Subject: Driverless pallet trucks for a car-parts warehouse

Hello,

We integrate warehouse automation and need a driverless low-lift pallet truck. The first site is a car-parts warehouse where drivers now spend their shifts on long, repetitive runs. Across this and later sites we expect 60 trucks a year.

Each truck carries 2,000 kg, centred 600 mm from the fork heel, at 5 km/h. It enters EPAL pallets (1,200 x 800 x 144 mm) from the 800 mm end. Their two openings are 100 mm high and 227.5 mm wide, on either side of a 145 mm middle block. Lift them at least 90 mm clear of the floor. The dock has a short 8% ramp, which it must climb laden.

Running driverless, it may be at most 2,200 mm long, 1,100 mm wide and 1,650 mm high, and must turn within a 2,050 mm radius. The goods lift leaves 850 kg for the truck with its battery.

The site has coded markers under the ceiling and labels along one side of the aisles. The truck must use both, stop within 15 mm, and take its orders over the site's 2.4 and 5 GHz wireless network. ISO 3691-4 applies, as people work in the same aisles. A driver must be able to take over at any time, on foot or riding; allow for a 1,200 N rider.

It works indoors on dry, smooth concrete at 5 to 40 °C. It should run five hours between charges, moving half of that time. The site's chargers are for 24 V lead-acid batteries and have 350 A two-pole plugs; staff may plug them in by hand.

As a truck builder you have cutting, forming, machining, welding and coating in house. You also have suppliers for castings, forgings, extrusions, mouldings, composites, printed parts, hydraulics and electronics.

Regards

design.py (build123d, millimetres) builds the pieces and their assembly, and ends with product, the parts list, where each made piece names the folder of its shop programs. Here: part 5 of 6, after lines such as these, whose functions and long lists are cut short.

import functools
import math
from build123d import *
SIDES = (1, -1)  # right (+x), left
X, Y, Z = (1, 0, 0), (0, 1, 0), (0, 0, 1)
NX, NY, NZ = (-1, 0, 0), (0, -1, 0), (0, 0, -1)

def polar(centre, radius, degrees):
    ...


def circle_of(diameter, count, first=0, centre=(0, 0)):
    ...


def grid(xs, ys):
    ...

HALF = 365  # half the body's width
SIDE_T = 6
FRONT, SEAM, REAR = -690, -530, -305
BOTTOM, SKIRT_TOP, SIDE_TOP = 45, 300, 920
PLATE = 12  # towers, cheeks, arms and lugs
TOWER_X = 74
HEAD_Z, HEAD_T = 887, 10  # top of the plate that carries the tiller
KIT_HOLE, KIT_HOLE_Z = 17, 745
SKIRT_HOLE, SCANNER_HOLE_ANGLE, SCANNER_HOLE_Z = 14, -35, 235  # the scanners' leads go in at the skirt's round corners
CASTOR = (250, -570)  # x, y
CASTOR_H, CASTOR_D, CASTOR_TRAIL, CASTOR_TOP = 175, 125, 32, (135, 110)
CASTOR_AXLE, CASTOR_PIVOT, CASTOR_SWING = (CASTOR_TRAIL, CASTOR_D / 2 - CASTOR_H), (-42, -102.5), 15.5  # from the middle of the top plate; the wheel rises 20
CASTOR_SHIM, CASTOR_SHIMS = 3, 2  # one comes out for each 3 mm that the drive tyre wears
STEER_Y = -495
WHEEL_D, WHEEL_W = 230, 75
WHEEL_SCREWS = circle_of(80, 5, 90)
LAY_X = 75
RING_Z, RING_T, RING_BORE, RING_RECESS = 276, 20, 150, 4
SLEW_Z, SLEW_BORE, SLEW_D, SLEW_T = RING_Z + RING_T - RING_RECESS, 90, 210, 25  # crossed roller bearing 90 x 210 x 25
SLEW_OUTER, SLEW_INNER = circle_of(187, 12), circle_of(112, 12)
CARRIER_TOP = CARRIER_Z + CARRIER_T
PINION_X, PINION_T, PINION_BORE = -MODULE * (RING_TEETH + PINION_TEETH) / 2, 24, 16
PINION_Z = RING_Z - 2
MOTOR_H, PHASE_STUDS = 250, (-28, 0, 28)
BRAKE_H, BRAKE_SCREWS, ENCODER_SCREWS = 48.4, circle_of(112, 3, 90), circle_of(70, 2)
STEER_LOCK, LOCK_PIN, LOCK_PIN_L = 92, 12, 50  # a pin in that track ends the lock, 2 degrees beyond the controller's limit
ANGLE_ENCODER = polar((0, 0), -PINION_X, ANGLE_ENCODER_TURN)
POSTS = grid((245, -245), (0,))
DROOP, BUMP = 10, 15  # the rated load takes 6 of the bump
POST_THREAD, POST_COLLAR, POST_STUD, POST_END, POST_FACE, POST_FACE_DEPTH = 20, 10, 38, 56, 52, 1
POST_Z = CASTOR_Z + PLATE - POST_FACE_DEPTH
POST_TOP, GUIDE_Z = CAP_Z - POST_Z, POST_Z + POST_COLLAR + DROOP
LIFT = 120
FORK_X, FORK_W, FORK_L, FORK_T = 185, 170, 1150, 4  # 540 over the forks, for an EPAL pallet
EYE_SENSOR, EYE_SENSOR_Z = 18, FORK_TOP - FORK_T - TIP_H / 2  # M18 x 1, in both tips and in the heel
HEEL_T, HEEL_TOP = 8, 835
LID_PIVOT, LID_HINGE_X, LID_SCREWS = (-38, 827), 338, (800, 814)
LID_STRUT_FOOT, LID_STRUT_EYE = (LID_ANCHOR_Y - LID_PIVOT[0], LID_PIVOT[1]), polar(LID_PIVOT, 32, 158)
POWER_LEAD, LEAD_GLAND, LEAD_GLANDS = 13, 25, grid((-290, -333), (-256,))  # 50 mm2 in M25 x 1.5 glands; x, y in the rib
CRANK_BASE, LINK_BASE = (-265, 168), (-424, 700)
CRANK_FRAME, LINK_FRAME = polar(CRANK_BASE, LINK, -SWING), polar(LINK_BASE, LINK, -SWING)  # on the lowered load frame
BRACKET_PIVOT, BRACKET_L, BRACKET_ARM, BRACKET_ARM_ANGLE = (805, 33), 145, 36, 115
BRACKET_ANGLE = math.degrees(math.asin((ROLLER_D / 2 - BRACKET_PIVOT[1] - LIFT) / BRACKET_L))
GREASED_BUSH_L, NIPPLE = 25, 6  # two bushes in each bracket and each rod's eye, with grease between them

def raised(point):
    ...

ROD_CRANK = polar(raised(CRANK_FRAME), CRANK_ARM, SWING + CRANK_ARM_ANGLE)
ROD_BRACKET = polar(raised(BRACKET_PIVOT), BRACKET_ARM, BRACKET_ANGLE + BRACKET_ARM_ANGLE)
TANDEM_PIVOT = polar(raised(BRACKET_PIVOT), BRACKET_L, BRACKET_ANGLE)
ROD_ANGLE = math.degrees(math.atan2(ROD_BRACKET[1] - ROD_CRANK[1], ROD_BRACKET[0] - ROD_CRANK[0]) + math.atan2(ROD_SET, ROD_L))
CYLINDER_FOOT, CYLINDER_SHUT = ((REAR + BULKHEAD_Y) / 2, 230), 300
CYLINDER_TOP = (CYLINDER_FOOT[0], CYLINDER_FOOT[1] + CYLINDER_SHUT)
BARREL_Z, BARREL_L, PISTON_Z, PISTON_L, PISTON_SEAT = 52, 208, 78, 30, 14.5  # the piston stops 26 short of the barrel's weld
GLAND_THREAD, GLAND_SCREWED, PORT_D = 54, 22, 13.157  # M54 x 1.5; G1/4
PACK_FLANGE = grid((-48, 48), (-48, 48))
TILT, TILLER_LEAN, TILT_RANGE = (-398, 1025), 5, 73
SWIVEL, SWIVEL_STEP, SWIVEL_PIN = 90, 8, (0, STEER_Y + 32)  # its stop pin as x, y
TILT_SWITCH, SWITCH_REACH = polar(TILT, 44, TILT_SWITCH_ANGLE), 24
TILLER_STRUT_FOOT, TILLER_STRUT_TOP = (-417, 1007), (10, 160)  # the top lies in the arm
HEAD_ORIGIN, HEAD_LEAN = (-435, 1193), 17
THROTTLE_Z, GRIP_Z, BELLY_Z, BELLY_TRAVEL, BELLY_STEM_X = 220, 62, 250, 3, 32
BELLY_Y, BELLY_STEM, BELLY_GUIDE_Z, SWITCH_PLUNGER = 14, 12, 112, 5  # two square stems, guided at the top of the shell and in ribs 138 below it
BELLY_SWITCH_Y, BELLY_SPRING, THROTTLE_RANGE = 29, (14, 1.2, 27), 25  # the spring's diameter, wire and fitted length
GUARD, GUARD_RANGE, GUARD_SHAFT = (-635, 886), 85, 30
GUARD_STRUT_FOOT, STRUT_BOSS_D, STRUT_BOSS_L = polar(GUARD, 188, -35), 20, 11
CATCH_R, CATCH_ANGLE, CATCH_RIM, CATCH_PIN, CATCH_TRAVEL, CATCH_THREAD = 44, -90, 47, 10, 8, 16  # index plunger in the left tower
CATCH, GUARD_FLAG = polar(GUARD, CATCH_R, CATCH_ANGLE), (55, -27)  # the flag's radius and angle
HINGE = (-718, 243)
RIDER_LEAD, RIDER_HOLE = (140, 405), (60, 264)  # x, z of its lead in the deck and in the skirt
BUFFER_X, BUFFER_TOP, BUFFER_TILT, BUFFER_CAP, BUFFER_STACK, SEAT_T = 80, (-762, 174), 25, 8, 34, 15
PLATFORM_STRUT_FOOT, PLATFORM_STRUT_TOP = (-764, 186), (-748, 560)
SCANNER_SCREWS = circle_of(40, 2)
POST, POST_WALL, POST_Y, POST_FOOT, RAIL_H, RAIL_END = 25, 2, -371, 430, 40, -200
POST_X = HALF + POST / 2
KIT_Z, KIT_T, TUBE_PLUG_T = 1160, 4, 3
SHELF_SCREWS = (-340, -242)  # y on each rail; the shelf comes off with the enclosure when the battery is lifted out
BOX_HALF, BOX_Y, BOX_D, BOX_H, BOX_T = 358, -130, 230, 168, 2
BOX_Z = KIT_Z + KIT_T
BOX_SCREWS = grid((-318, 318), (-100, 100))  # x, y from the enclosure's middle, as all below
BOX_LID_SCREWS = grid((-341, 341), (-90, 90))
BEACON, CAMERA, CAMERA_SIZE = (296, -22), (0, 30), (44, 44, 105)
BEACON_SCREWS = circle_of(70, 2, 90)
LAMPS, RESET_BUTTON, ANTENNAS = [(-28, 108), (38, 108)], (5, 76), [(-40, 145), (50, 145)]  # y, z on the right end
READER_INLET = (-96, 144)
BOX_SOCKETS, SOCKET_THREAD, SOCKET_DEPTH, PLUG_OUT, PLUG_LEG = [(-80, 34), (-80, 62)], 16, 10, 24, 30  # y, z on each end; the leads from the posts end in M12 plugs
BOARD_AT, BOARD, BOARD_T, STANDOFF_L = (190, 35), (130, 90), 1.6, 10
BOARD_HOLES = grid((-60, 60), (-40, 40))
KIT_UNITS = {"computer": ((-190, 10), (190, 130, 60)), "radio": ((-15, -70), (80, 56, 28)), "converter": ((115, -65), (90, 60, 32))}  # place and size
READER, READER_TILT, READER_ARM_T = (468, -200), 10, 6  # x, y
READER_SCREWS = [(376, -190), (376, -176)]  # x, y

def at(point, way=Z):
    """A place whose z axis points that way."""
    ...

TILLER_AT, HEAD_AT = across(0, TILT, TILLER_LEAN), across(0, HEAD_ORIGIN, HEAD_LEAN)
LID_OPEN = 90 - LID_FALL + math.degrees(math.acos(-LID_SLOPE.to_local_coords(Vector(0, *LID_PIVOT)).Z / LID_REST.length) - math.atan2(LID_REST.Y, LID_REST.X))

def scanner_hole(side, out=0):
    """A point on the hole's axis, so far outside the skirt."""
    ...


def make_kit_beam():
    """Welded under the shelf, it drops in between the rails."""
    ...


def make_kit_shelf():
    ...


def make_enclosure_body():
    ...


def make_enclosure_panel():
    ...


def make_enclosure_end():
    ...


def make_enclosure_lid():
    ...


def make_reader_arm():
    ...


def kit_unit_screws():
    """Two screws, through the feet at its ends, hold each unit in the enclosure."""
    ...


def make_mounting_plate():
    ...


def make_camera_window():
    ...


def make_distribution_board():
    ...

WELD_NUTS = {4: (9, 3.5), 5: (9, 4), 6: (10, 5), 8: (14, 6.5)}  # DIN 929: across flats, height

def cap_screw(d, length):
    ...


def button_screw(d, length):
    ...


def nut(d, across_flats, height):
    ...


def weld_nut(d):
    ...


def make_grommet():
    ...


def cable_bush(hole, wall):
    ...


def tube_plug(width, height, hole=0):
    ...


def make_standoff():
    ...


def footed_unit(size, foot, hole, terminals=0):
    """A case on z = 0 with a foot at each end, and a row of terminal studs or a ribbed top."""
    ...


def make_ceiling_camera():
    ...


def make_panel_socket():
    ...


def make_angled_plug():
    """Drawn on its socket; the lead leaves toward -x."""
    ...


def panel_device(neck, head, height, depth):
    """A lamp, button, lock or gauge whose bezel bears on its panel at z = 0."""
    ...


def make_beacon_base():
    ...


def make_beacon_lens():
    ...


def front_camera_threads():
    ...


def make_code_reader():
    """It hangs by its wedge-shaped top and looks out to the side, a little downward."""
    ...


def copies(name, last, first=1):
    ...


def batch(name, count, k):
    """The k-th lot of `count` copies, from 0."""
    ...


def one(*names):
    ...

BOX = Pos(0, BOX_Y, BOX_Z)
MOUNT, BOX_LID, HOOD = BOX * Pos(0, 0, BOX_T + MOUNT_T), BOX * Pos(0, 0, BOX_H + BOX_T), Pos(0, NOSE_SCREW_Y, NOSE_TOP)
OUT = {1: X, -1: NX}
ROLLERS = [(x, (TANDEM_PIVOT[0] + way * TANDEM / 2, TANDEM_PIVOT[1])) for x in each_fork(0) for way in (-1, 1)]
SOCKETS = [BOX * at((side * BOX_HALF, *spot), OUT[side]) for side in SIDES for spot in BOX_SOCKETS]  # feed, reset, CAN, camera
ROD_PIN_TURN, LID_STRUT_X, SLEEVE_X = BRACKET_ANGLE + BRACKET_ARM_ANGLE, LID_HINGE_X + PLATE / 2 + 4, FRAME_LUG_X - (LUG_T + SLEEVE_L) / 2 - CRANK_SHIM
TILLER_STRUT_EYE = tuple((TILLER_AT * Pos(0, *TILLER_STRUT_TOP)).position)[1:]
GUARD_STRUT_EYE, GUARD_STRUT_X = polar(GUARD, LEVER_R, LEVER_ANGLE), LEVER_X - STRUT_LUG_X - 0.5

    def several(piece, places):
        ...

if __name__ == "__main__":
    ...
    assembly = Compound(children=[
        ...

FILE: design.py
        *several(tube_plug(POST, RAIL_H), [Location((side * POST_X, RAIL_END, KIT_Z - RAIL_H / 2), (-90, 0, 0)) for side in SIDES]),  # Rail cap
        *several(cable_bush(KIT_HOLE, SIDE_T + POST_WALL), [at((side * (HALF - SIDE_T), POST_Y, KIT_HOLE_Z), OUT[-side]) for side in SIDES]),  # Cable bush
        *several(cable_bush(SKIRT_HOLE, SIDE_T + 0.4), [*(at(scanner_hole(side), scanner_hole(side, 1) - scanner_hole(side)) for side in SIDES), at((RIDER_HOLE[0], FRONT, RIDER_HOLE[1]), NY)]),  # Skirt bush
        Pos(0, RAIL_END - POST / 2, KIT_Z - RAIL_H / 2) * make_kit_beam(),  # Kit beam-1
        Pos(0, 0, KIT_Z) * make_kit_shelf(),  # Kit shelf-1
        *several(tube_plug(POST, POST, 16), [Pos(side * POST_X, POST_Y, KIT_Z - TUBE_PLUG_T) for side in SIDES]),  # Post bush
        *several(weld_nut(6), [at((x, y, KIT_Z - POST_WALL), NZ) for x, y in grid((POST_X, -POST_X), SHELF_SCREWS)]),  # Rail nut
        *several(button_screw(6, 16), [Pos(x, y, BOX_Z) for x, y in grid((POST_X, -POST_X), SHELF_SCREWS)]),  # Shelf screw
        BOX * make_enclosure_body(),  # Enclosure body-1
        BOX * make_enclosure_panel(),  # Enclosure panel-1
        BOX * make_enclosure_end(),  # Enclosure end-1
        BOX * at((BOX_HALF, *READER_INLET), X) * make_grommet(),  # Grommet-1
        SOCKETS[0] * make_panel_socket(),  # Feed socket-1
        SOCKETS[0] * make_angled_plug(),  # Feed plug-1
        *several(make_panel_socket(), SOCKETS[1:3]),  # Signal socket
        *several(make_angled_plug(), SOCKETS[1:3]),  # Signal plug
        SOCKETS[3] * make_panel_socket(),  # Data socket-1
        SOCKETS[3] * make_angled_plug(),  # Data plug-1
        *several(nut(SOCKET_THREAD, 19, 3), [place * at((0, 0, -BOX_T), NZ) for place in SOCKETS]),  # Socket nut
        *several(panel_device(22, 29, 12, 40), [BOX * at((BOX_HALF, *spot), X) for spot in LAMPS]),  # Status lamp
        BOX * at((BOX_HALF, *RESET_BUTTON), X) * panel_device(22, 30, 14, 40),  # Reset button-1
        *several(panel_device(22, 36, 14, 20), [BOX * at((BOX_HALF, *spot), X) for spot in ANTENNAS]),  # Antenna
        *several(nut(22, 27, 6), [BOX * at((BOX_HALF - BOX_T, *spot), NX) for spot in (*LAMPS, RESET_BUTTON, *ANTENNAS)]),  # Panel nut
        BOX * Pos(0, 0, BOX_T) * make_mounting_plate(),  # Mounting plate-1
        *several(cap_screw(4, 12), [MOUNT * Pos(x, y) for x, y in BOX_SCREWS]),  # Mounting screw
        MOUNT * Pos(*KIT_UNITS["computer"][0]) * footed_unit(KIT_UNITS["computer"][1], 3, 4.5),  # Computer-1
        MOUNT * Pos(*KIT_UNITS["radio"][0]) * footed_unit(KIT_UNITS["radio"][1], 3, 4.5, 2),  # Radio-1
        MOUNT * Pos(*KIT_UNITS["converter"][0]) * footed_unit(KIT_UNITS["converter"][1], 3, 4.5),  # Converter-1
        MOUNT * Pos(*CAMERA) * make_ceiling_camera(),  # Ceiling camera-1
        *several(cap_screw(4, 8), [MOUNT * Pos(x, y, 3) for x, y in kit_unit_screws()]),  # Unit screw
        *several(make_standoff(), [MOUNT * Pos(*BOARD_AT) * Pos(x, y) for x, y in BOARD_HOLES]),  # Standoff
        MOUNT * Pos(*BOARD_AT, STANDOFF_L) * make_distribution_board(),  # Distribution board-1
        *several(cap_screw(3, 6), [MOUNT * Pos(*BOARD_AT, STANDOFF_L + BOARD_T) * Pos(x, y) for x, y in BOARD_HOLES]),  # Board screw
        BOX * Pos(0, 0, BOX_H) * make_enclosure_lid(),  # Enclosure lid-1
        *several(button_screw(4, 8), [BOX_LID * Pos(x, y) for x, y in BOX_LID_SCREWS]),  # Enclosure screw
        *several(weld_nut(4), [BOX * at((x, y, BOX_H - BOX_T), NZ) for x, y in BOX_LID_SCREWS]),  # Enclosure nut
        BOX_LID * Pos(*CAMERA) * make_camera_window(),  # Camera window-1
        BOX_LID * Pos(*BEACON) * make_beacon_base(),  # Beacon base-1
        BOX_LID * Pos(*BEACON) * make_beacon_lens(),  # Beacon lens-1
        *several(button_screw(5, 10), [BOX_LID * Pos(*BEACON) * at((x, y, -BOX_T), NZ) for x, y in BEACON_SCREWS]),  # Beacon screw
        Pos(0, 0, BOX_Z) * make_reader_arm(),  # Reader arm-1
        *several(button_screw(6, 16), [Pos(x, y, BOX_Z + READER_ARM_T) for x, y in READER_SCREWS]),  # Arm screw
        *several(nut(6, 10, 5.2), [at((x, y, KIT_Z), NZ) for x, y in READER_SCREWS]),  # Arm nut
        Pos(*READER, BOX_Z) * make_code_reader(),  # Code reader-1
        *several(cap_screw(4, 12), [Pos(x, y, BOX_Z + READER_ARM_T) for x, y in circle_of(36, 2, 0, READER)]),  # Reader screw
    ])

    # ---------------------------------------------------------------- pieces

    S235, S355, DC01, C45, ALLOY = "mild steel S235", "structural steel S355", "steel DC01", "steel C45", "alloy steel 42CrMo4"
    BLACK, RED, ZINC, DARK = "#1c1c1e paint", "#e0321e plastic", "zinc steel", "#222226 plastic"

    def made(material, finish, *names, **more):
        return {name: {"folder": name.lower().replace(" ", "_"), "material": material, "finish": finish, **more} for name in names}

    def standard(article, *names):
        return {name: {"bought": article} for name in names}

    def unit(article, *parts):
        """A bought unit; each part is (name, material, finish, grams) and its threads."""
        return {name: {"bought": article, "material": material, "finish": finish, "grams": grams, **({"threads": threads} if threads else {})} for name, material, finish, grams, *threads in parts}

    def thread(d, pitch, z0, z1, centres=((0, 0),), male=False):
        return [{"male": male, "d": d, "pitch": pitch, "from": [x, y, z0], "to": [x, y, z1]} for x, y in centres]

    def small(article, grams, *names, material="steel", finish="steel", **more):
        return {name: {"bought": article, "material": material, "finish": finish, "grams": grams, **more} for name in names}

    pieces = {
        **made(S235, BLACK, "Rear wall", "Skirt", "Side plate", "Spring shelf", "Castor plate", "Head plate", "Cover ear", "Cover tab", "Hinge cheek", "Strut lug", "Battery floor", "Housing side", "Housing side right", "Battery lid", "Lid lug", "Lid lever", "Switch tab"),
        **made(S355, BLACK, "Crank lug", "Cylinder lug", "Heel plate", "Fork", "Fork tip", "Fork stiffener", "Frame lug", "Root tie", "Link lug", "Crank plate", "Cross tube", "Push bar", "Rod cheek", "Rod eye",
               "Bracket arm", "Bracket hub", "Link arm", "Link hub", "Tandem plate", "Drive carrier", "Guide sleeve"),
        **made(S355, BLACK, "Tower", "Buffer seat", "Bulkhead", "Bulkhead rib", "Tiller spindle", "Swivel pin", "Yoke base", "Yoke cheek", "Tiller cheek", "Platform rib", "Striker bar",
               "Lever hub", "Guard lever", "Guard catch", "Strut spacer", "Guard arm right", "Guard arm left", "Scanner roof"),
        **made(S235, BLACK, "Yoke lug", "Tiller arm", "Platform deck", "Hinge keeper"),
        **made(S235, BLACK, "Bumper tube", "Bumper apron", "Bumper tab", "Kit post", "Kit rail", "Kit beam", "Kit shelf", "Reader arm"),
        **made(DC01, BLACK, "Platform pan", "Enclosure body", "Enclosure panel", "Enclosure end", "Enclosure lid", "Camera hood"),
        **made(S235, ZINC, "Spring cap", "Battery clamp", "Lid bracket", "Castor shim"),
        **made(ALLOY, "blackened steel", "Crank base pin", "Crank frame pin", "Clevis pin", "Rod pin", "Bracket pin", "Pivot pin", "Tandem pin", "Roller axle", "Hinge shaft", "Steering pinion"),  # the bar comes quenched and tempered
        **made(C45, "blackened steel", "Ring gear", "Slew shim", "Guard shaft"),
        **made(C45, ZINC, "Crank sleeve", "Roller spacer", "Buffer plunger", "Grip bar"),
        **made(ALLOY, "blackened steel", "Spring post", threads=thread(POST_THREAD, 2.5, -7, -POST_STUD, male=True) + thread(POST_THREAD, 2.5, POST_TOP + 5, POST_TOP + POST_END, male=True)),
        **made(S355, BLACK, "Cylinder foot"),
        **made(S355, BLACK, "Cylinder barrel", threads=thread(GLAND_THREAD, 1.5, BARREL_L, BARREL_L - GLAND_SCREWED)),
        **made("phosphor bronze", "bronze", "Cylinder gland", threads=thread(GLAND_THREAD, 1.5, -3, -19, male=True)),
        **made("phosphor bronze", "bronze", "Piston", "Friction ring"),
        **made(C45, "chrome", "Ram"),
        **made("spring steel", "blackened steel", "Suspension spring", "Belly spring"),
        **made("aluminium 6061-T6", "aluminium", "Tiller housing", "Control plate", "Mounting plate", "Rating plate"),
        **made("ABS", RED, "Drive cover"),
        **made("ABS", DARK, "Top cover"),
        **made("PA12", DARK, "Nose", "Pedestal cover right", "Pedestal cover left", "Head rear shell", "Grip"),
        **made("PA12", "#45464b plastic", "Head front shell"),
        **made("PA12", "#d02a28 plastic", "Throttle wing right", "Throttle wing left", "Belly button"),
        **made("foam", "black rubber", "Guard pad"),
        **made("rubber NBR", "black rubber", "Platform mat"),
        **made("acrylic", "clear", "Camera window"),
        **made("FR4", "green", "Distribution board"),
        **standard("ISO4762 M3x6", "Board screw"),
        **standard("ISO4762 M3x10", "Encoder screw"),
        **standard("ISO4762 M4x8", "Unit screw"),
        **standard("ISO4762 M4x12", "Ear screw", "Apron screw", "Reader screw", "Mounting screw"),
        **standard("ISO4762 M5x12", "Control screw", "Block screw", "Holder screw"),
        **standard("ISO4762 M6x8", "Post screw"),
        **standard("ISO4762 M6x12", "Strap screw"),
        **standard("ISO4762 M6x16", "Pinion screw", "Plate screw", "Housing screw", "Pack screw", "Steering encoder screw"),
        **standard("ISO4762 M6x20", "Steering screw"),
        **standard("ISO4762 M6x35", "Grip screw"),
        **standard("ISO4762 M6x60", "Brake screw"),
        **standard("ISO4762 M8x25", "Flange screw", "Castor screw"),
        **standard("ISO4762 M8x40", "Inner ring screw"),
        **standard("ISO4762 M8x45", "Outer ring screw"),
        **standard("ISO4762 M8x130", "Pack bolt"),
        **standard("ISO4762 M12x30", "Wheel screw", "Piston screw"),
        **standard("ISO7380 M4x8", "Hood screw", "Enclosure screw"),
        **standard("ISO7380 M5x10", "Beacon screw"),
        **standard("ISO7380 M5x12", "Pedestal screw", "Deck screw"),
        **standard("ISO7380 M5x16", "Head screw"),
        **standard("ISO7380 M5x40", "Pad screw"),  # it only pins the foam: threadlocker holds it, not preload
        **standard("ISO7380 M6x12", "Cover screw"),
        **standard("ISO7380 M6x16", "Roof screw", "Arm screw", "Lid screw", "Bulkhead screw", "Shelf screw"),
        **standard("ISO7380 M6x40", "Nose screw", "Connector screw"),
        **standard("ISO4026 M4x20", "Wing screw"),
        **standard("ISO4017 M8x16", "Clamp bolt", "Keeper bolt"),
        **standard("ISO4017 M8x20", "Bumper bolt"),
        **standard("TAPPING 4.2x19", "Shell screw", "Stem screw"),
        **standard("ISO4032 M6", "Arm nut"),
        **standard("ISO7089 M6", "Grip washer"),
        **standard("ISO7040 M20", "Preload nut", "Post nut"),
        **standard("BEARING 6204", "Roller bearing outer ring", "Roller bearing inner ring"),
        **standard("BEARING 6005", "Spindle bearing outer ring", "Spindle bearing inner ring"),
        **standard("SWITCH rocker", "Rocker switch"),  # the kind that springs back
        **small("hardened dowel pin ISO 8734 12 m6 x 20", 18, "Stop pin"),
        **small("hardened dowel pin ISO 8734 12 m6 x 50", 44, "Steering stop pin"),
        **small("hardened dowel pin ISO 8734 6 m6 x 80", 18, "Grip dowel"),
        **small("weld nut DIN 929 M4", 1.5, "Enclosure nut", finish=BLACK, threads=thread(4, 0.7, 0, WELD_NUTS[4][1])),
        **small("weld nut DIN 929 M5", 1.7, "Head nut", finish=BLACK, threads=thread(5, 0.8, 0, WELD_NUTS[5][1])),
        **small("weld nut DIN 929 M6", 2.5, "Roof nut", "Rail nut", finish=BLACK, threads=thread(6, 1, 0, WELD_NUTS[6][1])),
        **small("weld nut DIN 929 M8", 5.3, "Bumper nut", finish=BLACK, threads=thread(8, 1.25, 0, WELD_NUTS[8][1])),
        **small("copper sealing washer DIN 7603 A 12 x 18 x 1.5", 1.8, "Sealing washer", material="copper", finish="copper"),
        **small("shoulder screw ISO 7379 12 x 12, M10", 28, "Tilt screw", finish="blackened steel", threads=thread(10, 1.5, -12, -28, male=True)),
        **small("shoulder screw ISO 7379 8 x 12, M6", 12, "Platform eye screw", finish="blackened steel", threads=thread(6, 1, -12, -23, male=True)),
        **small("shoulder screw ISO 7379 6 x 8, M5", 5, "Eye screw", "Anchor screw", "Lid pivot screw", "Lid eye screw", finish="blackened steel", threads=thread(5, 0.8, -8, -17.5, male=True)),
        **small("round-head grooved stud ISO 8746 3 x 6", 0.5, "Plate stud"),
        **small("stack of ten disc springs DIN 2093 B50, 50 x 25.4 x 2", 230, "Disc spring stack", material="spring steel", finish="blackened steel"),
        **small("wave spring washer for a 47 mm bearing, 39.5 x 46.5 x 0.6, four waves, 4.6 free, 235 N at 3", 2, "Wave washer", material="spring steel", finish="blackened steel", flexible=True),
        **small("large washer ISO 7093 M6, 6.4 x 18 x 1.6", 3, "Cover washer", finish="blackened steel"),
        **small("large washer ISO 7094 M6, 6.6 x 22 x 2", 5, "Pinion washer"),
        **small("PTFE-lined plain bush ISO 3547 12 x 14 x 10", 3, "Yoke bush"),
        **small("PTFE-lined plain bush ISO 3547 20 x 23 x 10", 8, "Tandem bush", "Rib bush"),
        **small("PTFE-lined plain bush ISO 3547 20 x 23 x 12", 9, "Pivot bush"),
        **small("PTFE-lined plain bush ISO 3547 25 x 28 x 40", 38, "Rod bush"),
        **small("PTFE-lined plain bush ISO 3547 30 x 34 x 12", 18, "Guard bush"),
        **small("PTFE-lined plain bush ISO 3547 30 x 34 x 40", 60, "Crank bush", "Guide bush"),
        **small("POM-lined plain bush with grease pockets ISO 3547 22 x 25 x 25", 18, "Eye bush"),
        **small("POM-lined plain bush with grease pockets ISO 3547 25 x 28 x 25", 20, "Bracket bush"),
        **small("grease nipple DIN 71412 A M6 x 1", 2, "Grease nipple", finish=ZINC, threads=thread(NIPPLE, 1, 0, -4, male=True)),
        **small("pack of shim rings DIN 988 30 x 42, 3.5 thick as drawn", 19, "Crank shim"),
        **small("slotted spring pin ISO 8752 5 x 30, heavy duty, 17.54 kN", 3, "Hub roll pin", "Arm roll pin", "Rod roll pin", material="spring steel"),
        **small("slotted spring pin ISO 8752 5 x 36, heavy duty, 17.54 kN", 3.5, "Axle roll pin", material="spring steel"),
        **small("slotted spring pin ISO 8752 6 x 60, heavy duty, 26.04 kN", 8, "Eye roll pin", material="spring steel"),
        **small("slotted spring pin ISO 8752 8 x 36, heavy duty, 42.76 kN", 8, "Guard roll pin", material="spring steel"),
        **small("slotted spring pin ISO 8752 8 x 60, heavy duty, 42.76 kN", 14, "Platform roll pin", material="spring steel"),
        **small("shaft circlip DIN 471 25 x 1.2, groove 23.9 x 1.3", 2, "Clevis circlip", "Bracket circlip", "Spindle circlip", "Buffer circlip", material="spring steel", finish="blackened steel", flexible=True),
        **small("shaft circlip DIN 471 30 x 1.5, groove 28.6 x 1.6", 3.3, "Crank circlip", material="spring steel", finish="blackened steel", flexible=True),
        **small("snap-in hole plug for a 40 mm hole", 5, "Access cap", material="LDPE", finish="black plastic"),
        **small("snap-in hole plug for an 11 mm hole", 0.5, "Post cap", material="LDPE", finish="black plastic"),
        **small("round tube plug for 32 x 2 tube", 4, "Tube cap", material="LDPE", finish="black plastic"),
        **small("rubber grommet 20 x 15 x 2", 2, "Grommet", material="rubber", finish="black rubber"),
        **small("snap-in cable bush for a 14 mm hole", 1, "Skirt bush", material="nylon", finish="black plastic"),
        **small("snap-in cable bush for a 17 mm hole", 1, "Cable bush", material="nylon", finish="black plastic"),
        **small("square tube plug for 25 x 25 x 2 tube, with a 16 mm cable hole", 2, "Post bush", material="LDPE", finish="black plastic"),
        **small("snap-in cable bush for a 44 mm hole", 3, "Wall bush", material="nylon", finish="black plastic"),
        **small("cable gland M25 x 1.5, cable 9 to 17 mm, nylon", 19, "Lead gland", material="PA6", finish="grey plastic", threads=thread(LEAD_GLAND, 1.5, 0, -9, male=True)),
        **small("rectangular tube plug for 40 x 25 x 2 tube", 4, "Rail cap", material="LDPE", finish="black plastic"),

        **small("hexagon standoff M3 x 10, male and female", 2, "Standoff", material="brass", finish="brass", threads=thread(3, 0.5, 0, -5, male=True) + thread(3, 0.5, STANDOFF_L, STANDOFF_L - 7)),
        **small("panel nut M22 x 1.5", 3, "Panel nut", material="PA6", finish="grey plastic", threads=thread(22, 1.5, 0, 6)),
        **small("panel nut M19 x 1", 4, "Key nut", material="brass", finish="nickel", threads=thread(19, 1, 0, 4)),
        **small("panel nut M16 x 1.5", 3, "Socket nut", material="brass", finish="nickel", threads=thread(SOCKET_THREAD, 1.5, 0, 3)),
        **small("instrument ring nut M52 x 1.5", 8, "Ring nut", material="PA6", finish="black plastic", threads=thread(52, 1.5, 0, 8)),
        **small("piston U-ring seal 40 x 50 x 7, 250 bar", 5, "Piston seal", material="rubber NBR", finish="blue rubber"),
        **small("rod wiper 40 x 48 x 5/7, metal cased", 6, "Wiper", material="rubber NBR", finish="blue rubber"),
        **small("adjustable hydraulic elbow G1/4, 315 bar", 70, "Elbow", finish=ZINC, threads=thread(PORT_D, 1.337, 0, -11, male=True)),
        **small("polyurethane load roller 80 x 80 on a steel core, for two 6204, 600 kg", 1000, "Load roller", finish="#c8781e plastic"),
        **unit("spring-loaded swivel castor, top plate 135 x 110, 125 x 50 polyurethane, 450 kg, preload 600 N, 150 N/mm over 20 mm",
               ("Castor top", "steel", ZINC, 930), ("Castor fork", "steel", ZINC, 960), ("Castor rocker", "steel", ZINC, 540), ("Castor spring", "polyurethane", "#c8781e plastic", 30), ("Castor wheel", "cast iron", "#c8781e plastic", 1900)),
        **unit("drive wheel 230 x 75, polyurethane on cast iron, 1000 kg", ("Drive rim", "cast iron", "dark grey paint", 5200), ("Drive tyre", "polyurethane", "#c8781e plastic", 1150)),
        **unit("upright helical bevel gearbox 24:1 for a 230 drive wheel, oil bath, 450 N m",
               ("Gearbox housing", "cast iron", "dark grey paint", 16500, *thread(8, 1.25, RING_Z, RING_Z - 15, SLEW_OUTER)), ("Gearbox input", "steel", "steel", 400), ("Gearbox layshaft", "steel", "steel", 1950),
               ("Gearbox output", "steel", "steel", 3900, *thread(12, 1.75, 22, 41.5, WHEEL_SCREWS))),
        **unit("bolted crossed roller bearing 90 x 210 x 25, static 76.8 kN", ("Slewing outer ring", "bearing steel", "ground steel", 2900), ("Slewing inner ring", "bearing steel", "ground steel", 2000, *thread(8, 1.25, SLEW_T, 0, SLEW_INNER))),
        **unit("AC traction motor 24 V 2.2 kW, 2770 rpm, 7.6 N m", ("Traction stator", "steel", "aluminium", 15000, *thread(6, 1, MOTOR_H, MOTOR_H - 15, BRAKE_SCREWS)), ("Traction rotor", "steel", "steel", 8000)),
        **unit("spring-applied brake 16 N m, 24 V, bore 20, 128 x 48.4", ("Brake body", "steel", ZINC, 2340, *thread(3, 0.5, BRAKE_H, BRAKE_H - 8, ENCODER_SCREWS)), ("Brake disc", "steel", "black plastic", 255)),
        **unit("hollow-shaft safety encoder 58 mm, keyed, PL d, 5 V, 1024 periods, with a sine and cosine output and a separate pulse output", ("Motor encoder", "aluminium", "black plastic", 200)),
        **unit("absolute multiturn safety encoder 58 mm with measuring pinion, module 3, 18 teeth, two channels, PL d, 24 V", ("Steering encoder", "aluminium", "black plastic", 340), ("Measuring pinion", "steel", "steel", 270)),
        **unit("steering gear motor 24 V 200 W with 50:1 planetary gearbox and encoder, 60 rpm, 26 N m", ("Steering motor", "steel", "dark grey paint", 4300), ("Steering output", "steel", "steel", 450, *thread(6, 1, PINION_Z + 0.5 - CARRIER_TOP, PINION_Z + 16.5 - CARRIER_TOP))),
        **unit("inductive proximity switch M12 x 65, 24 V", ("Centre switch", "brass", "nickel", 35, *thread(12, 1, 0, RING_Z + RING_T + 2 - CARRIER_TOP, male=True))),
        **unit("inductive proximity switch M12 x 35, 24 V", ("Limit switch", "brass", "nickel", 25, *thread(12, 1, 0, 0.5 - PLATE, male=True))),
        **unit("inductive proximity switch M12 x 48, range 4 mm, 24 V, NO", ("Tilt switch", "brass", "nickel", 30, *thread(12, 1, 0, -SWITCH_REACH, male=True))),
        **unit("inductive proximity switch M12 x 29, flush, 24 V", ("Fold switch", "brass", "nickel", 22, *thread(12, 1, 0, 1 - SIDE_T, male=True))),
        **unit("snap-action plunger switch M12 x 1, 24 V, 1 NC + 1 NO, trips at 1 of 4 mm", ("Belly switch", "brass", "nickel", 30, *thread(12, 1, 0, -SWITCH_REACH, male=True)), ("Belly switch plunger", "steel", "steel", 2)),
        **unit("four-wire safety switch mat 440 x 200 x 5, ribbed, IP67, 24 V, closes under 150 N", ("Rider mat", "rubber NBR", "black rubber", 650)),
        **{name: entry for use, kind in (("Feed", "T-coded, 63 V 12 A"), ("Signal", "A-coded, shielded, 60 V 4 A"), ("Data", "X-coded, shielded, 48 V 0.5 A a pin")) for name, entry in unit(
            f"M12 panel socket with angled screw plug, {kind}", (f"{use} socket", "brass", "nickel", 18, *thread(SOCKET_THREAD, 1.5, -0.5, -SOCKET_DEPTH, male=True)), (f"{use} plug", "PA6", "black plastic", 15)).items()},
        **unit("photoelectric sensor M18 x 45, background suppression to 600 mm, with test input, 24 V", ("Tip sensor", "brass", "nickel", 45, *thread(EYE_SENSOR, 1, 0, 1 - FORK_T, male=True))),
        **unit("photoelectric sensor M18 x 45, background suppression to 50 mm, 24 V", ("Pallet sensor", "brass", "nickel", 45, *thread(EYE_SENSOR, 1, 0, 1 - HEEL_T, male=True))),
        **unit("index plunger M16 x 1.5 with long knob, hardened pin 10, travel 8, spring 10 to 30 N", ("Catch body", "steel", ZINC, 35, *thread(CATCH_THREAD, 1.5, 0, -PLATE, male=True)), ("Catch plunger", "steel", "black plastic", 45)),
        **unit("lead-acid traction battery 24 V 210 Ah with insulated links, in a steel tray with lifting ears", ("Battery tray", "steel", "dark grey paint", 32000), ("Battery cells", "PP", "grey plastic", 178000)),
        **unit("hydraulic power pack 24 V 2.2 kW, 5 l/min, 160 bar relief, with lowering valve",
               ("Pump block", "aluminium", "aluminium", 2900, *thread(6, 1, 0, 60, PACK_FLANGE)),
               ("Pump motor", "steel", "black paint", 7200), ("Oil tank", "HDPE", "white plastic", 1100)),
        **unit("AC traction controller 24 V 300 A with pump and brake outputs, CAN", ("Traction controller", "aluminium", "black plastic", 1900)),
        **unit("steering controller 24 V 40 A, CAN", ("Steering controller", "aluminium", "black plastic", 450)),
        **unit("main contactor 24 V 250 A", ("Main contactor", "steel", "black plastic", 650)),
        **unit("fuse 250 A in its holder", ("Main fuse", "PA6-GF30", "white plastic", 110)),
        **unit("fuse block with 40 A, 7.5 A and 5 A fuses and a minus stud", ("Fuse block", "PA6-GF30", "black plastic", 140)),
        **unit("power relay 24 V 30 A, 1 NO", ("Key relay", "PA6", "black plastic", 45)),
        **unit("two-pole battery connector 350 A, both halves, with pull handle", ("Battery connector", "PC", "red plastic", 330), ("Battery plug", "PC", "red plastic", 400)),
        **unit("disc horn 24 V 1.5 A", ("Horn", "steel", ZINC, 240)),
        **unit("emergency stop button 22 mm, 40 mm head, twist release, 2 NC", ("Stop button", "PA6", "red plastic", 55, *thread(22, 1.5, -0.5, -14, male=True))),
        **small("yellow guard collar for a 22 mm stop button", 25, "Stop collar", material="PA6", finish="yellow plastic"),
        **unit("push button 22 mm, green, 1 NO, 24 V", ("Start button", "PA6", "green plastic", 30, *thread(22, 1.5, -0.5, -14, male=True))),
        **unit("push button 22 mm, amber, 1 NO, 24 V", ("Reset button", "PA6", "#d8742a plastic", 30, *thread(22, 1.5, -0.5, -14, male=True))),
        **unit("signal lamp 22 mm, LED, 24 V AC/DC, red, screw terminals", ("Status lamp", "PC", "red plastic", 20, *thread(22, 1.5, -0.5, -14, male=True))),
        **unit("battery gauge and hour meter 52 mm, 24 V", ("Battery gauge", "ABS", "black plastic", 80, *thread(52, 1.5, -0.5, -20, male=True))),
        **unit("contactless hollow-shaft angle sensor, two channels, 5 V, D bore 25", ("Tiller sensor", "PBT-GF30", "black plastic", 75), ("Tiller sensor rotor", "PBT-GF30", "black plastic", 15)),
        **unit("throttle sensor 5 V with centring spring", ("Throttle sensor", "PBT-GF30", "black plastic", 40), ("Throttle shaft", "steel", "steel", 75)),
        **unit("key switch 19 mm, off, manual and automatic, 24 V 5 A", ("Key switch", "zinc", "black plastic", 40, *thread(19, 1, -0.5, -14, male=True)), ("Key", "brass", "nickel", 8)),
        **unit("gas spring with eyes 6/15, stroke 60, length 185, 400 N", ("Gas spring tube", S235, "black paint", 55), ("Gas spring rod", "steel", "chrome", 27)),
        **unit("gas spring with eyes 6/15, stroke 60, length 185, 250 N", ("Lid gas spring tube", S235, "black paint", 55), ("Lid gas spring rod", "steel", "chrome", 27)),
        **unit("gas spring with eyes 8/18, stroke 60, length 185, 400 N", ("Guard gas spring tube", S235, "black paint", 80), ("Guard gas spring rod", "steel", "chrome", 45)),
        **unit("gas spring with eyes 8/18, stroke 150, length 385, 400 N", ("Platform gas spring tube", S235, "black paint", 133), ("Platform gas spring rod", "steel", "chrome", 95)),
        **unit("safety laser scanner 270 degrees, PL d, OSSD pair, switched fields, data link, 24 V 4 W", ("Corner scanner", "aluminium", "black plastic", 250, *thread(4, 0.7, 0, 9, SCANNER_SCREWS))),
        **unit("depth camera 5 V 3 W, USB", ("Front camera", "aluminium", "black plastic", 100, *({"male": False, "d": 4, "pitch": 0.7, "from": a, "to": b} for a, b in front_camera_threads()))),
        **unit("industrial camera with wide-angle lens, 12 V 4 W", ("Ceiling camera", "aluminium", "black plastic", 350)),
        **unit("fixed code reader 24 V 5 W", ("Code reader", "aluminium", "black plastic", 320, *thread(4, 0.7, 0, -9, circle_of(36, 2)))),
        **unit("fanless computer 12 V 25 W with CAN", ("Computer", "aluminium", "dark grey paint", 1800)),
        **unit("wireless client 12 V 4 W, two antenna sockets", ("Radio", "aluminium", "blue paint", 180)),
        **unit("puck antenna 2.4 and 5 GHz, M22 stud, with coaxial lead", ("Antenna", "ABS", "black plastic", 35, *thread(22, 1.5, -0.5, -14, male=True))),
        **unit("DC converter 24 V to 12 V 8 A", ("Converter", "aluminium", "aluminium", 300)),
        **unit("configurable safety relay 24 V, PL e, 24 inputs, two safe encoder inputs, field switching, two force-guided contacts 6 A, CAN", ("Safety relay", "PA6", "yellow plastic", 450)),
        **unit("LED beacon 24 V 6 W, amber", ("Beacon base", "ABS", "black plastic", 190, *thread(5, 0.8, 0, 12, BEACON_SCREWS)), ("Beacon lens", "PC", "#ff7410 plastic", 110)),
    }

    # ---------------------------------------------------------------- bodies and joints

    def hinge(name, on, moves, point, axis=X, x=0, **more):
        return {"name": name, "type": "hinge", "on": on, "moves": moves, "at": [x, *point], "axis": list(axis), **more}

    def slide(name, on, moves, point, axis, span, x=0, **more):
        return {"name": name, "type": "slide", "on": on, "moves": moves, "at": [x, *point], "axis": list(axis), "range": span, **more}

    def loop(first, second, point, x=0):
        return {"between": [first, second], "at": [x, *point], "axis": list(X)}

    def in_head(y, z):
        return tuple((HEAD_AT * Pos(0, y, z)).position)[1:]

    def in_castor(y, z):
        return (CASTOR[1] + y, CASTOR_H + z)

    HEAD_UP, BUFFER_UP = (0, *polar((0, 0), 1, 90 + HEAD_LEAN)), (0, *polar((0, 0), 1, 90 + BUFFER_TILT))
    bodies = {
        "base frame": one("Rear wall"),
        "carrier": [*one("Drive carrier", "Slew shim", "Slewing inner ring", "Traction stator", "Brake body", "Motor encoder", "Steering motor", "Centre switch", "Steering stop pin", "Steering encoder"), *copies("Inner ring screw", 12), *copies("Flange screw", 4),
                    *copies("Brake screw", 3), *copies("Encoder screw", 2), *copies("Steering screw", 4), *copies("Steering encoder screw", 2), *copies("Guide sleeve", 2), *copies("Guide bush", 4)],
        "gearbox": [*one("Gearbox housing", "Ring gear", "Slewing outer ring"), *copies("Outer ring screw", 12)],
        "drive wheel": [*one("Gearbox output", "Drive rim", "Drive tyre"), *copies("Wheel screw", 5)],
        "layshaft": one("Gearbox layshaft"),
        "rotor": one("Traction rotor", "Gearbox input", "Brake disc"),
        "pinion": one("Steering output", "Steering pinion", "Pinion washer", "Pinion screw"),
        "measuring pinion": one("Measuring pinion"),
        "cylinder": one("Cylinder foot", "Cylinder barrel", "Cylinder gland", "Wiper", "Elbow"),
        "ram": one("Ram", "Piston", "Piston seal", "Sealing washer", "Piston screw"),
        "crank": ["Cross tube-1", *copies("Crank plate", 2), *copies("Crank bush", 4), *copies("Rod bush", 2)],
        "upper link": [c for name in ("Link arm", "Link hub", "Pivot pin", "Hub roll pin") for c in copies(name, 2)],
        "load frame": [*one("Heel plate", "Bulkhead", "Bulkhead rib", "Battery floor", "Battery tray", "Battery cells", "Battery connector", "Battery plug", "Main fuse", "Housing side", "Housing side right", "Rating plate", "Pallet sensor"),
                       "Clevis pin-4", "Clevis circlip-4", *copies("Cylinder lug", 4, 3), *copies("Crank circlip", 4, 3), *copies("Pivot bush", 4, 3), *copies("Crank shim", 8, 5), "Lid bracket-3", "Lid eye screw-1", "Switch tab-1", "Limit switch-3",
                       *(c for name in ("Access cap", "Fork", "Fork tip", "Tip sensor", "Link lug", "Battery clamp", "Clamp bolt", "Crank frame pin") for c in copies(name, 2)),
                       *(c for name in ("Lid bracket", "Lid pivot screw", "Connector screw", "Holder screw", "Lead gland", "Bulkhead screw", "Bracket pin", "Bracket circlip") for c in copies(name, 2)),
                       *(c for name in ("Fork stiffener", "Frame lug", "Root tie", "Crank sleeve", "Lid screw", "Plate stud") for c in copies(name, 4))],
        "battery lid": [*one("Battery lid", "Lid lever"), "Lid eye screw-2", *copies("Lid lug", 2)],
        "pedestal": [*one("Yoke base", "Tiller spindle", "Spindle circlip", "Tiller sensor rotor", "Swivel pin", "Yoke lug", "Tilt switch", "Eye screw", "Pedestal cover right", "Pedestal cover left"), *copies("Pedestal screw", 4),
                     *(c for name in ("Yoke cheek", "Yoke bush", "Stop pin", "Spindle bearing inner ring") for c in copies(name, 2))],
        "tiller": [*one("Tiller arm", "Eye roll pin", "Head front shell", "Head rear shell", "Throttle sensor", "Belly spring", "Belly switch", "Key switch", "Key", "Key nut", "Grip bar"), *copies("Shell screw", 4), *copies("Grip dowel", 4),
                   *(c for name in ("Tiller cheek", "Tilt screw", "Head screw", "Head nut", "Grip", "Grip screw", "Grip washer") for c in copies(name, 2)), *copies("Rocker switch", 3)],
        "throttle": [*one("Throttle shaft", "Throttle wing right", "Throttle wing left"), *copies("Wing screw", 2)],
        "belly button": ["Belly button-1", *copies("Stem screw", 2)],
        "belly switch": one("Belly switch plunger"),
        "guard catch": one("Catch plunger"),
        "guard arms": [*one("Guard shaft", "Guard lever", "Guard catch", "Guard arm right", "Guard arm left"), "Eye screw-2", *copies("Lever hub", 2), *copies("Guard roll pin", 6), *copies("Guard pad", 2), *copies("Pad screw", 4)],
        "platform": [*one("Platform pan", "Platform deck", "Platform mat", "Rider mat"), "Platform roll pin-1", *copies("Striker bar", 2), *(c for name in ("Platform rib", "Rib bush", "Deck screw") for c in copies(name, 4))],
    }
    joints = [
        slide("suspension", "base frame", "carrier", (STEER_Y + POSTS[0][1], CARRIER_TOP), Z, [-DROOP, BUMP], POSTS[0][0]),
        hinge("steering", "carrier", "gearbox", (STEER_Y, SLEW_Z + SLEW_T / 2), Z, range=[-STEER_LOCK, STEER_LOCK]),
        hinge("steering pinion", "carrier", "pinion", (STEER_Y, CARRIER_TOP), Z, PINION_X),
        hinge("measuring pinion", "carrier", "measuring pinion", (STEER_Y + ANGLE_ENCODER[1], CARRIER_TOP), Z, ANGLE_ENCODER[0]),
        hinge("traction", "gearbox", "drive wheel", (STEER_Y, WHEEL_D / 2), x=50),
        hinge("layshaft", "gearbox", "layshaft", (STEER_Y, 220), Z, LAY_X),
        hinge("traction rotor", "carrier", "rotor", (STEER_Y, CARRIER_TOP + 30), Z),
        hinge("cylinder foot", "base frame", "cylinder", CYLINDER_FOOT),
        slide("lift", "cylinder", "ram", (CYLINDER_FOOT[0], CYLINDER_FOOT[1] + BARREL_Z + BARREL_L), Z, [-LIFT, 0]),
        hinge("crank", "base frame", "crank", CRANK_BASE),
        hinge("frame pivot", "crank", "load frame", raised(CRANK_FRAME), x=FORK_X),
        hinge("upper link", "base frame", "upper link", LINK_BASE),
        hinge("battery lid", "load frame", "battery lid", raised(LID_PIVOT), NX, LID_HINGE_X - 10, range=[0, LID_OPEN], after={"lift": -LIFT}, holds_by=one("Lid gas spring tube", "Lid gas spring rod")),  # its switch blocks the lift while it is open
        hinge("tiller swivel", "base frame", "pedestal", (STEER_Y, HEAD_Z), Z, range=[-SWIVEL, SWIVEL], holds_by=one("Friction ring", "Yoke base")),
        hinge("tiller tilt", "pedestal", "tiller", TILT, range=[0, TILT_RANGE], holds_by=one("Gas spring tube", "Gas spring rod")),
        hinge("throttle", "tiller", "throttle", in_head(0, THROTTLE_Z), range=[-THROTTLE_RANGE, THROTTLE_RANGE], holds_by=one("Throttle sensor", "Throttle shaft")),
        slide("belly button", "tiller", "belly button", in_head(BELLY_Y, BELLY_Z), HEAD_UP, [-BELLY_TRAVEL, 0], BELLY_STEM_X),
        slide("belly switch", "tiller", "belly switch", in_head(BELLY_SWITCH_Y, BELLY_Z), HEAD_UP, [-4, 0]),
        slide("guard catch", "base frame", "guard catch", CATCH, NX, [0, CATCH_TRAVEL], -TOWER_X, holds_by=one("Catch body", "Catch plunger")),
        hinge("guard arms", "base frame", "guard arms", GUARD, NX, range=[0, GUARD_RANGE], after={"guard catch": CATCH_TRAVEL}, holds_by=one("Catch plunger", "Guard catch")),
        hinge("platform", "base frame", "platform", HINGE, range=[0, 90], holds_by=one("Platform gas spring tube", "Platform gas spring rod")),
    ]
    loops = [loop("ram", "load frame", raised(CYLINDER_TOP)), loop("upper link", "load frame", raised(LINK_FRAME))]
    stops = [
        {"joint": "lift", "at": 0, "between": one("Piston", "Cylinder gland")}, {"joint": "lift", "at": -LIFT, "between": one("Piston", "Cylinder foot")},
        {"joint": "suspension", "at": BUMP, "between": one("Guide sleeve", "Spring cap")}, {"joint": "suspension", "at": -DROOP, "between": one("Guide sleeve", "Spring post")},
        *({"joint": "steering", "at": side * STEER_LOCK, "between": one("Ring gear", "Steering stop pin")} for side in SIDES),
        {"joint": "battery lid", "at": 0, "between": one("Battery lid", "Bulkhead")}, {"joint": "battery lid", "at": LID_OPEN, "between": one("Battery lid", "Heel plate")},
        *({"joint": "tiller swivel", "at": side * SWIVEL, "between": one("Swivel pin", "Tiller housing")} for side in SIDES),
        *({"joint": "tiller tilt", "at": end, "between": one("Tiller cheek", "Stop pin")} for end in (0, TILT_RANGE)),
        *({"joint": "guard arms", "at": end, "between": ["Guard lever-1", "Stop pin-3"]} for end in (0, GUARD_RANGE)),
        *({"joint": "throttle", "at": side * THROTTLE_RANGE, "between": one("Throttle shaft", "Throttle sensor")} for side in SIDES),
        {"joint": "belly button", "at": 0, "between": one("Stem screw", "Head rear shell")}, {"joint": "belly button", "at": -BELLY_TRAVEL, "between": one("Belly button", "Head rear shell")},
        {"joint": "platform", "at": 0, "between": one("Platform rib", "Skirt")}, {"joint": "platform", "at": 90, "between": one("Striker bar", "Buffer plunger")},  # under a rider the plungers sink 5 into their disc springs
    ]
    wheels = [["traction", "Drive tyre-1"]]
    for k, (side, hand) in enumerate(zip(SIDES, ("right", "left"))):
        x, n = side * FORK_X, k + 1
        bodies[f"{hand} rod"] = [f"Push bar-{n}", f"Rod eye-{n}", f"Grease nipple-{n + 2}", f"Clevis pin-{n}", f"Clevis circlip-{n}", *batch("Rod cheek", 2, k), *batch("Eye bush", 2, k)]
        bodies[f"{hand} bracket"] = [f"Bracket hub-{n}", f"Grease nipple-{n}", f"Rod pin-{n}", f"Tandem pin-{n}", *(c for name in ("Bracket arm", "Bracket bush", "Arm roll pin", "Rod roll pin") for c in batch(name, 2, k))]
        bodies[f"{hand} tandem"] = [*(c for name in ("Tandem plate", "Tandem bush", "Roller axle") for c in batch(name, 2, k)), *(c for name in ("Roller spacer", "Axle roll pin", "Roller bearing inner ring") for c in batch(name, 4, k))]
        bodies[f"{hand} castor"], bodies[f"{hand} castor rocker"], bodies[f"{hand} castor wheel"] = [f"Castor fork-{n}", f"Castor spring-{n}"], [f"Castor rocker-{n}"], [f"Castor wheel-{n}"]
        joints += [
            hinge(f"{hand} rod", "crank", f"{hand} rod", ROD_CRANK, x=x),
            hinge(f"{hand} bracket", "load frame", f"{hand} bracket", raised(BRACKET_PIVOT), x=x),
            hinge(f"{hand} tandem", f"{hand} bracket", f"{hand} tandem", TANDEM_PIVOT, x=x),  # it rocks freely, and the floor keeps it level
            hinge(f"{hand} castor", "base frame", f"{hand} castor", (CASTOR[1], CASTOR_H - 20), Z, side * CASTOR[0]),
            hinge(f"{hand} castor rocker", f"{hand} castor", f"{hand} castor rocker", in_castor(*CASTOR_PIVOT), x=side * CASTOR[0], range=[0, CASTOR_SWING]),
            hinge(f"{hand} castor wheel", f"{hand} castor rocker", f"{hand} castor wheel", in_castor(*CASTOR_AXLE), x=side * CASTOR[0]),
        ]
        loops.append(loop(f"{hand} rod", f"{hand} bracket", ROD_BRACKET, x))
        stops.append({"joint": f"{hand} castor rocker", "at": 0, "between": [f"Castor rocker-{n}", f"Castor fork-{n}"]})
        wheels.append([f"{hand} castor wheel", f"Castor wheel-{n}"])
        for r in (2 * k, 2 * k + 1):
            bodies[f"roller {r + 1}"] = [f"Load roller-{r + 1}", *batch("Roller bearing outer ring", 2, r)]
            joints.append(hinge(f"roller {r + 1}", f"{hand} tandem", f"roller {r + 1}", ROLLERS[r][1], x=x))
            wheels.append([f"roller {r + 1}", f"Load roller-{r + 1}"])
    for on, moves, foot, eye, x, lower, upper in (
        ("pedestal", "tiller", TILLER_STRUT_FOOT, TILLER_STRUT_EYE, 0, "Gas spring rod-1", "Gas spring tube-1"),
        ("base frame", "guard arms", GUARD_STRUT_FOOT, GUARD_STRUT_EYE, GUARD_STRUT_X, "Guard gas spring tube-1", "Guard gas spring rod-1"),
        ("base frame", "platform", PLATFORM_STRUT_FOOT, PLATFORM_STRUT_TOP, 0, *one("Platform gas spring rod", "Platform gas spring tube")),
        ("load frame", "battery lid", raised(LID_STRUT_FOOT), raised(LID_STRUT_EYE), LID_STRUT_X, *one("Lid gas spring tube", "Lid gas spring rod")),
    ):
        bodies[f"{moves} strut lower"], bodies[f"{moves} strut upper"] = [lower], [upper]
        along = (Vector(0, *eye) - Vector(0, *foot)).normalized()
        joints += [hinge(f"{moves} strut foot", on, f"{moves} strut lower", foot, x=x), {"name": f"{moves} strut", "type": "slide", "on": f"{moves} strut lower", "moves": f"{moves} strut upper", "at": [x, *foot], "axis": list(along)}]
        loops.append(loop(f"{moves} strut upper", moves, eye, x))

    # ---------------------------------------------------------------- joins; welds are MAG fillets, TIG seams on the enclosure and the pan, and tacks on nuts
    # Machine screws go in with medium threadlocker; those of covers and lids go in dry.

    def joined(how, firsts, seconds):
        """Each of the first copies with its share of the second."""
        return [[first, seconds[k * len(seconds) // len(firsts)], how] for k, first in enumerate(firsts)]

    def all_of(name):
        return copies(name, COUNTS.get(name, 1))

    def joins_of(how, *pairs):
        return [join for first, second in pairs for join in joined(how, all_of(first), all_of(second))]

    COUNTS = {
        **dict.fromkeys(("Side plate", "Spring shelf", "Castor plate", "Tower", "Cover ear", "Cover tab", "Hinge cheek", "Guide sleeve", "Lid lug", "Access cap", "Fork", "Fork tip", "Link lug", "Crank plate", "Rod bush", "Push bar", "Rod eye", "Link arm",
                         "Yoke cheek", "Yoke bush", "Tiller cheek", "Head nut", "Arm nut", "Post bush", "Guard bush", "Striker bar", "Tube cap", "Kit post", "Kit rail", "Rail cap", "Cable bush", "Bracket hub", "Link hub", "Hub roll pin"), 2),
        **dict.fromkeys(("Crank lug", "Guide bush", "Fork stiffener", "Frame lug", "Crank bush", "Rod cheek", "Bracket arm", "Tandem plate", "Tandem bush", "Arm roll pin", "Load roller", "Roller axle", "Platform rib", "Rib bush", "Bumper tab",
                         "Roof nut", "Enclosure nut", "Plate stud", "Root tie", "Rail nut", "Eye bush", "Bracket bush", "Rod roll pin"), 4),
        "Rocker switch": 3, "Skirt bush": 3, "Post cap": 6,
        **dict.fromkeys(("Roller bearing outer ring", "Roller bearing inner ring"), 8),
    }
    HOUSING_SIDES = one("Housing side right", "Housing side")
    joins = [
        *joins_of("weld", ("Side plate", "Rear wall"), ("Side plate", "Skirt"), ("Spring shelf", "Side plate"), ("Spring shelf", "Rear wall"), ("Spring shelf", "Skirt"), ("Castor plate", "Skirt"), ("Castor plate", "Side plate"),
                  ("Tower", "Rear wall"), ("Tower", "Head plate"), ("Head plate", "Rear wall"), ("Cover ear", "Tower"), ("Cover tab", "Side plate"), ("Crank lug", "Rear wall"), ("Hinge cheek", "Skirt"), ("Hinge cheek", "Buffer seat"), ("Strut lug", "Buffer seat"),
                  ("Fork", "Heel plate"), ("Fork tip", "Fork"), ("Fork stiffener", "Fork"), ("Fork stiffener", "Heel plate"), ("Fork stiffener", "Battery floor"), ("Frame lug", "Heel plate"), ("Frame lug", "Battery floor"), ("Battery floor", "Heel plate"),
                  ("Fork stiffener", "Bulkhead"), ("Frame lug", "Bulkhead"), ("Root tie", "Fork stiffener"), ("Root tie", "Frame lug"), ("Switch tab", "Bulkhead"), ("Lid lever", "Battery lid"), ("Bracket arm", "Bracket hub"),
                  ("Bulkhead", "Battery floor"), ("Link lug", "Bulkhead"), ("Bulkhead rib", "Bulkhead"), ("Lid lug", "Battery lid"), ("Castor plate", "Rear wall"), ("Guide sleeve", "Drive carrier"), ("Strut spacer", "Tower"),
                  ("Swivel pin", "Yoke base"), ("Head nut", "Tiller arm"), ("Roof nut", "Bumper apron"),
                  ("Crank plate", "Cross tube"), ("Rod cheek", "Push bar"), ("Rod eye", "Push bar"), ("Cylinder barrel", "Cylinder foot"), ("Tiller spindle", "Yoke base"), ("Yoke cheek", "Yoke base"), ("Yoke lug", "Yoke base"), ("Tiller cheek", "Tiller arm"),
                  ("Guard lever", "Lever hub"), ("Platform rib", "Platform pan"), ("Platform rib", "Striker bar"), ("Bumper apron", "Bumper tube"), ("Bumper tab", "Bumper apron"),
                  ("Kit rail", "Kit post"), ("Rail nut", "Kit rail"), ("Kit beam", "Kit shelf"), ("Enclosure panel", "Enclosure body"), ("Enclosure end", "Enclosure body")),
        *([side, plate, "weld"] for side in HOUSING_SIDES for plate in one("Heel plate", "Bulkhead", "Battery floor", "Bulkhead rib")),
        ["Guard catch-1", "Lever hub-2", "weld"],
        *joined("weld", copies("Cylinder lug", 4), one("Rear wall", "Bulkhead")),
        *joined("weld", copies("Bumper nut", 8), ["Skirt-1", "Side plate-1", "Skirt-1", "Side plate-2"]),
        *joined("weld", all_of("Enclosure nut"), one("Enclosure end", "Enclosure panel")),
        *joined("weld", all_of("Link arm") * 2, all_of("Link hub")),
        *joins_of("press", ("Plate stud", "Housing side right"), ("Crank bush", "Crank plate"), ("Rod bush", "Crank plate"), ("Tandem bush", "Tandem plate"), ("Arm roll pin", "Bracket arm"),
                  ("Eye bush", "Rod eye"), ("Bracket bush", "Bracket hub"), ("Rod roll pin", "Bracket arm"), ("Hub roll pin", "Link hub"), ("Steering stop pin", "Drive carrier"),
                  ("Roller bearing outer ring", "Load roller"), ("Wiper", "Cylinder gland"), ("Yoke bush", "Yoke cheek"), ("Eye roll pin", "Tiller arm"),
                  ("Guard bush", "Tower"), ("Rib bush", "Platform rib"), ("Tube cap", "Bumper tube"), ("Rail cap", "Kit rail"), ("Post bush", "Kit post")),  # spring pins, wiper and ribbed plugs are drawn as squeezed
        *joined("press", all_of("Guide bush"), all_of("Guide sleeve") * 2),
        *(join for how in ("press", "snap") for join in joined(how, all_of("Access cap"), HOUSING_SIDES)),
        *joins_of("snap", ("Post cap", "Kit post"), ("Cable bush", "Kit post"), ("Skirt bush", "Skirt"), ("Rocker switch", "Head rear shell")),
        *joined("snap", copies("Wall bush", 2), one("Rear wall")),
        *joined("press", copies("Pivot bush", 4), [*all_of("Tower"), *all_of("Link lug")]),
        *joined("press", all_of("Bracket bush"), [f"Bracket arm-{n}" for n in (1, 2, 4, 3)]),
        *joined("press", copies("Axle roll pin", 8), [*batch("Tandem plate", 2, 0) * 2, *batch("Tandem plate", 2, 1) * 2]),
        *joined("press", copies("Spindle bearing outer ring", 2), one("Tiller housing")),
        *joined("press", copies("Spindle bearing inner ring", 2), one("Tiller spindle")),
        *joined("press", copies("Stop pin", 3), [*all_of("Yoke cheek"), "Tower-1"]),
        *joined("press", copies("Guard roll pin", 4), one("Guard arm right", "Guard arm left")),
        *joined("press", copies("Guard roll pin", 6, 5), copies("Lever hub", 2)),
        ["Platform roll pin-1", "Platform rib-2", "press"],
        *joined("snap", copies("Crank circlip", 4), [*copies("Crank base pin", 2), *copies("Crank frame pin", 2)]),
        *joined("snap", copies("Bracket circlip", 2), copies("Bracket pin", 2)),
        *joined("snap", [*copies("Clevis circlip", 4), *copies("Buffer circlip", 2), "Spindle circlip-1"], [*copies("Clevis pin", 4), *copies("Buffer plunger", 2), "Tiller spindle-1"]),
        *joins_of("glue", ("Platform mat", "Platform deck"), ("Rider mat", "Platform deck"), ("Camera window", "Enclosure lid")),
    ]

    # ---------------------------------------------------------------- order of assembly

    def put(names, way=None, travel=60):
        names = [names] if isinstance(names, str) else list(names)
        return {"put": names, "from": list(way), "travel": travel} if way else {"put": names}

    def slid(names, *moves):
        """Its way out, move by move."""
        return {**put(names), "path": [list(move) for move in moves]}

    def group(name, *steps):
        return {"group": name, "steps": list(steps)}

    def from_both_sides(name, count=1, travel=60, first=0, outward=1):
        """The right copies from the right and the left ones from the left, or both from the middle."""
        return [put(batch(name, count, first + k), OUT[side * outward], travel) for k, side in enumerate(SIDES)]

    def fork_gear(k):
        """Rollers, tandem, wheel bracket and push rod of one fork."""
        n, outer, inner, out, back = k + 1, 2 * k + 1, 2 * k + 2, OUT[SIDES[k]], OUT[-SIDES[k]]
        return [
            *(group(f"roller {r}", put(f"Load roller-{r}"), *(put([f"Roller bearing outer ring-{b}", f"Roller bearing inner ring-{b}"], way) for b, way in ((2 * r - 1, X), (2 * r, NX))),
                    put(f"Roller axle-{r}", X, 120), *from_both_sides("Roller spacer", first=2 * r - 2)) for r in (outer, inner)),
            *(group(f"tandem plate {p}", put(f"Tandem plate-{p}"), put(f"Tandem bush-{p}", X)) for p in (outer, inner)),
            group(f"tandem {n}", put(f"@tandem plate {inner}"), put(f"@roller {outer}", out), put(f"@roller {inner}", out), put(f"@tandem plate {outer}", out), put(batch("Axle roll pin", 4, k), Z)),
            group(f"push rod {n}", put(f"Push bar-{n}"), put(f"Rod eye-{n}", Y), put(f"Rod cheek-{outer}", out), put(f"Rod cheek-{inner}", back), *from_both_sides("Eye bush", first=2 * k),
                  put(f"Grease nipple-{n + 2}", (0, *polar((0, 0), 1, ROD_ANGLE)))),
            group(f"fork gear {n}", put(f"Bracket hub-{n}"), put(f"Bracket arm-{outer}", out), put(f"Bracket arm-{inner}", back), *from_both_sides("Bracket bush", first=2 * k), put(f"Grease nipple-{n}", (0, *polar((0, 0), 1, BRACKET_ANGLE))),
                  put(f"@push rod {n}", Z, 100), put(f"Rod pin-{n}", out, 150), put(batch("Rod roll pin", 2, k), (0, *polar((0, 0), 1, ROD_PIN_TURN + 90))), put(f"@tandem {n}", NZ, 120), put(f"Tandem pin-{n}", out, 150),
                  put(batch("Arm roll pin", 2, k), (0, *polar((0, 0), 1, BRACKET_ANGLE + 90)))),
            group(f"fork {n}", put(f"Fork-{n}"), put(f"Fork tip-{n}", NZ), put(batch("Fork stiffener", 2, k), NZ, 200), put(batch("Root tie", 2, k), NY)),
        ]

    HEAD_BACK, HEAD_FRONT, ARM_UP = (0, *polar((0, 0), 1, HEAD_LEAN)), (0, *polar((0, 0), -1, HEAD_LEAN)), (0, *polar((0, 0), 1, 90 + TILLER_LEAN))
    order = [
        # base frame
        put("Rear wall-1"), put([*all_of("Crank lug"), *copies("Cylinder lug", 2)], Y), put([*all_of("Tower"), *all_of("Spring shelf")], NY), put("Strut spacer-1", NX), put("Head plate-1", Z, 80), *from_both_sides("Cover ear"),
        *from_both_sides("Side plate"), put("Skirt-1", NY, 200), put(all_of("Castor plate"), NZ, 140), *from_both_sides("Bumper nut", 4, outward=-1), put(all_of("Cover tab"), NY), put(all_of("Hinge cheek"), NY), put("Buffer seat-1", NY, 120), put("Strut lug-1", BUFFER_UP),
        *from_both_sides("Pivot bush"), *from_both_sides("Guard bush"), put("Stop pin-3", X),
        # suspension, castors and controls
        group("carrier plate", put("Drive carrier-1"), put(all_of("Guide sleeve"), Z, 160), put(batch("Guide bush", 2, 0), Z), put(batch("Guide bush", 2, 1), NZ), put(one("Centre switch", "Steering stop pin"), Z), put(copies("Spring post", 2), NZ, 350)),
        slid("@carrier plate", (0, 0, SKIRT_TOP + POST_STUD - POST_Z + 6), (0, -400, 0)), put(copies("Post nut", 2), NZ, 160),
        put(copies("Suspension spring", 2), Z, 200), put(copies("Spring cap", 2), Z, 70), put(copies("Preload nut", 2), Z),
        *(put([f"Castor shim-{n}", f"Castor shim-{n + CASTOR_SHIMS}"], NZ, 190) for n in range(CASTOR_SHIMS, 0, -1)),
        *(put([f"Castor {part}-{n}" for part in ("top", "fork", "rocker", "spring", "wheel")], NZ, 190) for n in (1, 2)), put(copies("Castor screw", 8), NZ, 190),
        group("controls", put("Control plate-1"), put(one("Traction controller", "Steering controller", "Main contactor", "Key relay"), NY), put(copies("Control screw", 8), NY, 80)),
        slid("@controls", (0, 0, 60), (0, -225, 0), (0, 0, -40), (0, -225, 0)), slid(copies("Plate screw", 4), (0, -100, 0), (0, 0, 20), (0, -350, 0)),
        slid("Fuse block-1", (0, -120, 0), (0, 0, 200)), slid(copies("Block screw", 2), (0, -120, 0), (0, 0, 200)), put("Safety relay-1", NY, 400), put(copies("Block screw", 4, 3), NY, 400),
        slid("Fold switch-1", (0, 12, 0), (0, 0, -260)),
        # drive unit: the gearbox goes in from below, the motors from the front
        slid(one("Steering motor", "Steering output"), (0, 0, 80), (15, 0, 0), (0, -300, 0)), slid(copies("Steering screw", 4), (0, 0, 250), (0, -300, 0)),
        slid("Steering pinion-1", (0, 0, -50), (20, 0, 0), (0, 0, -230)), put("Pinion washer-1", NZ, 280), put("Pinion screw-1", NZ, 280),
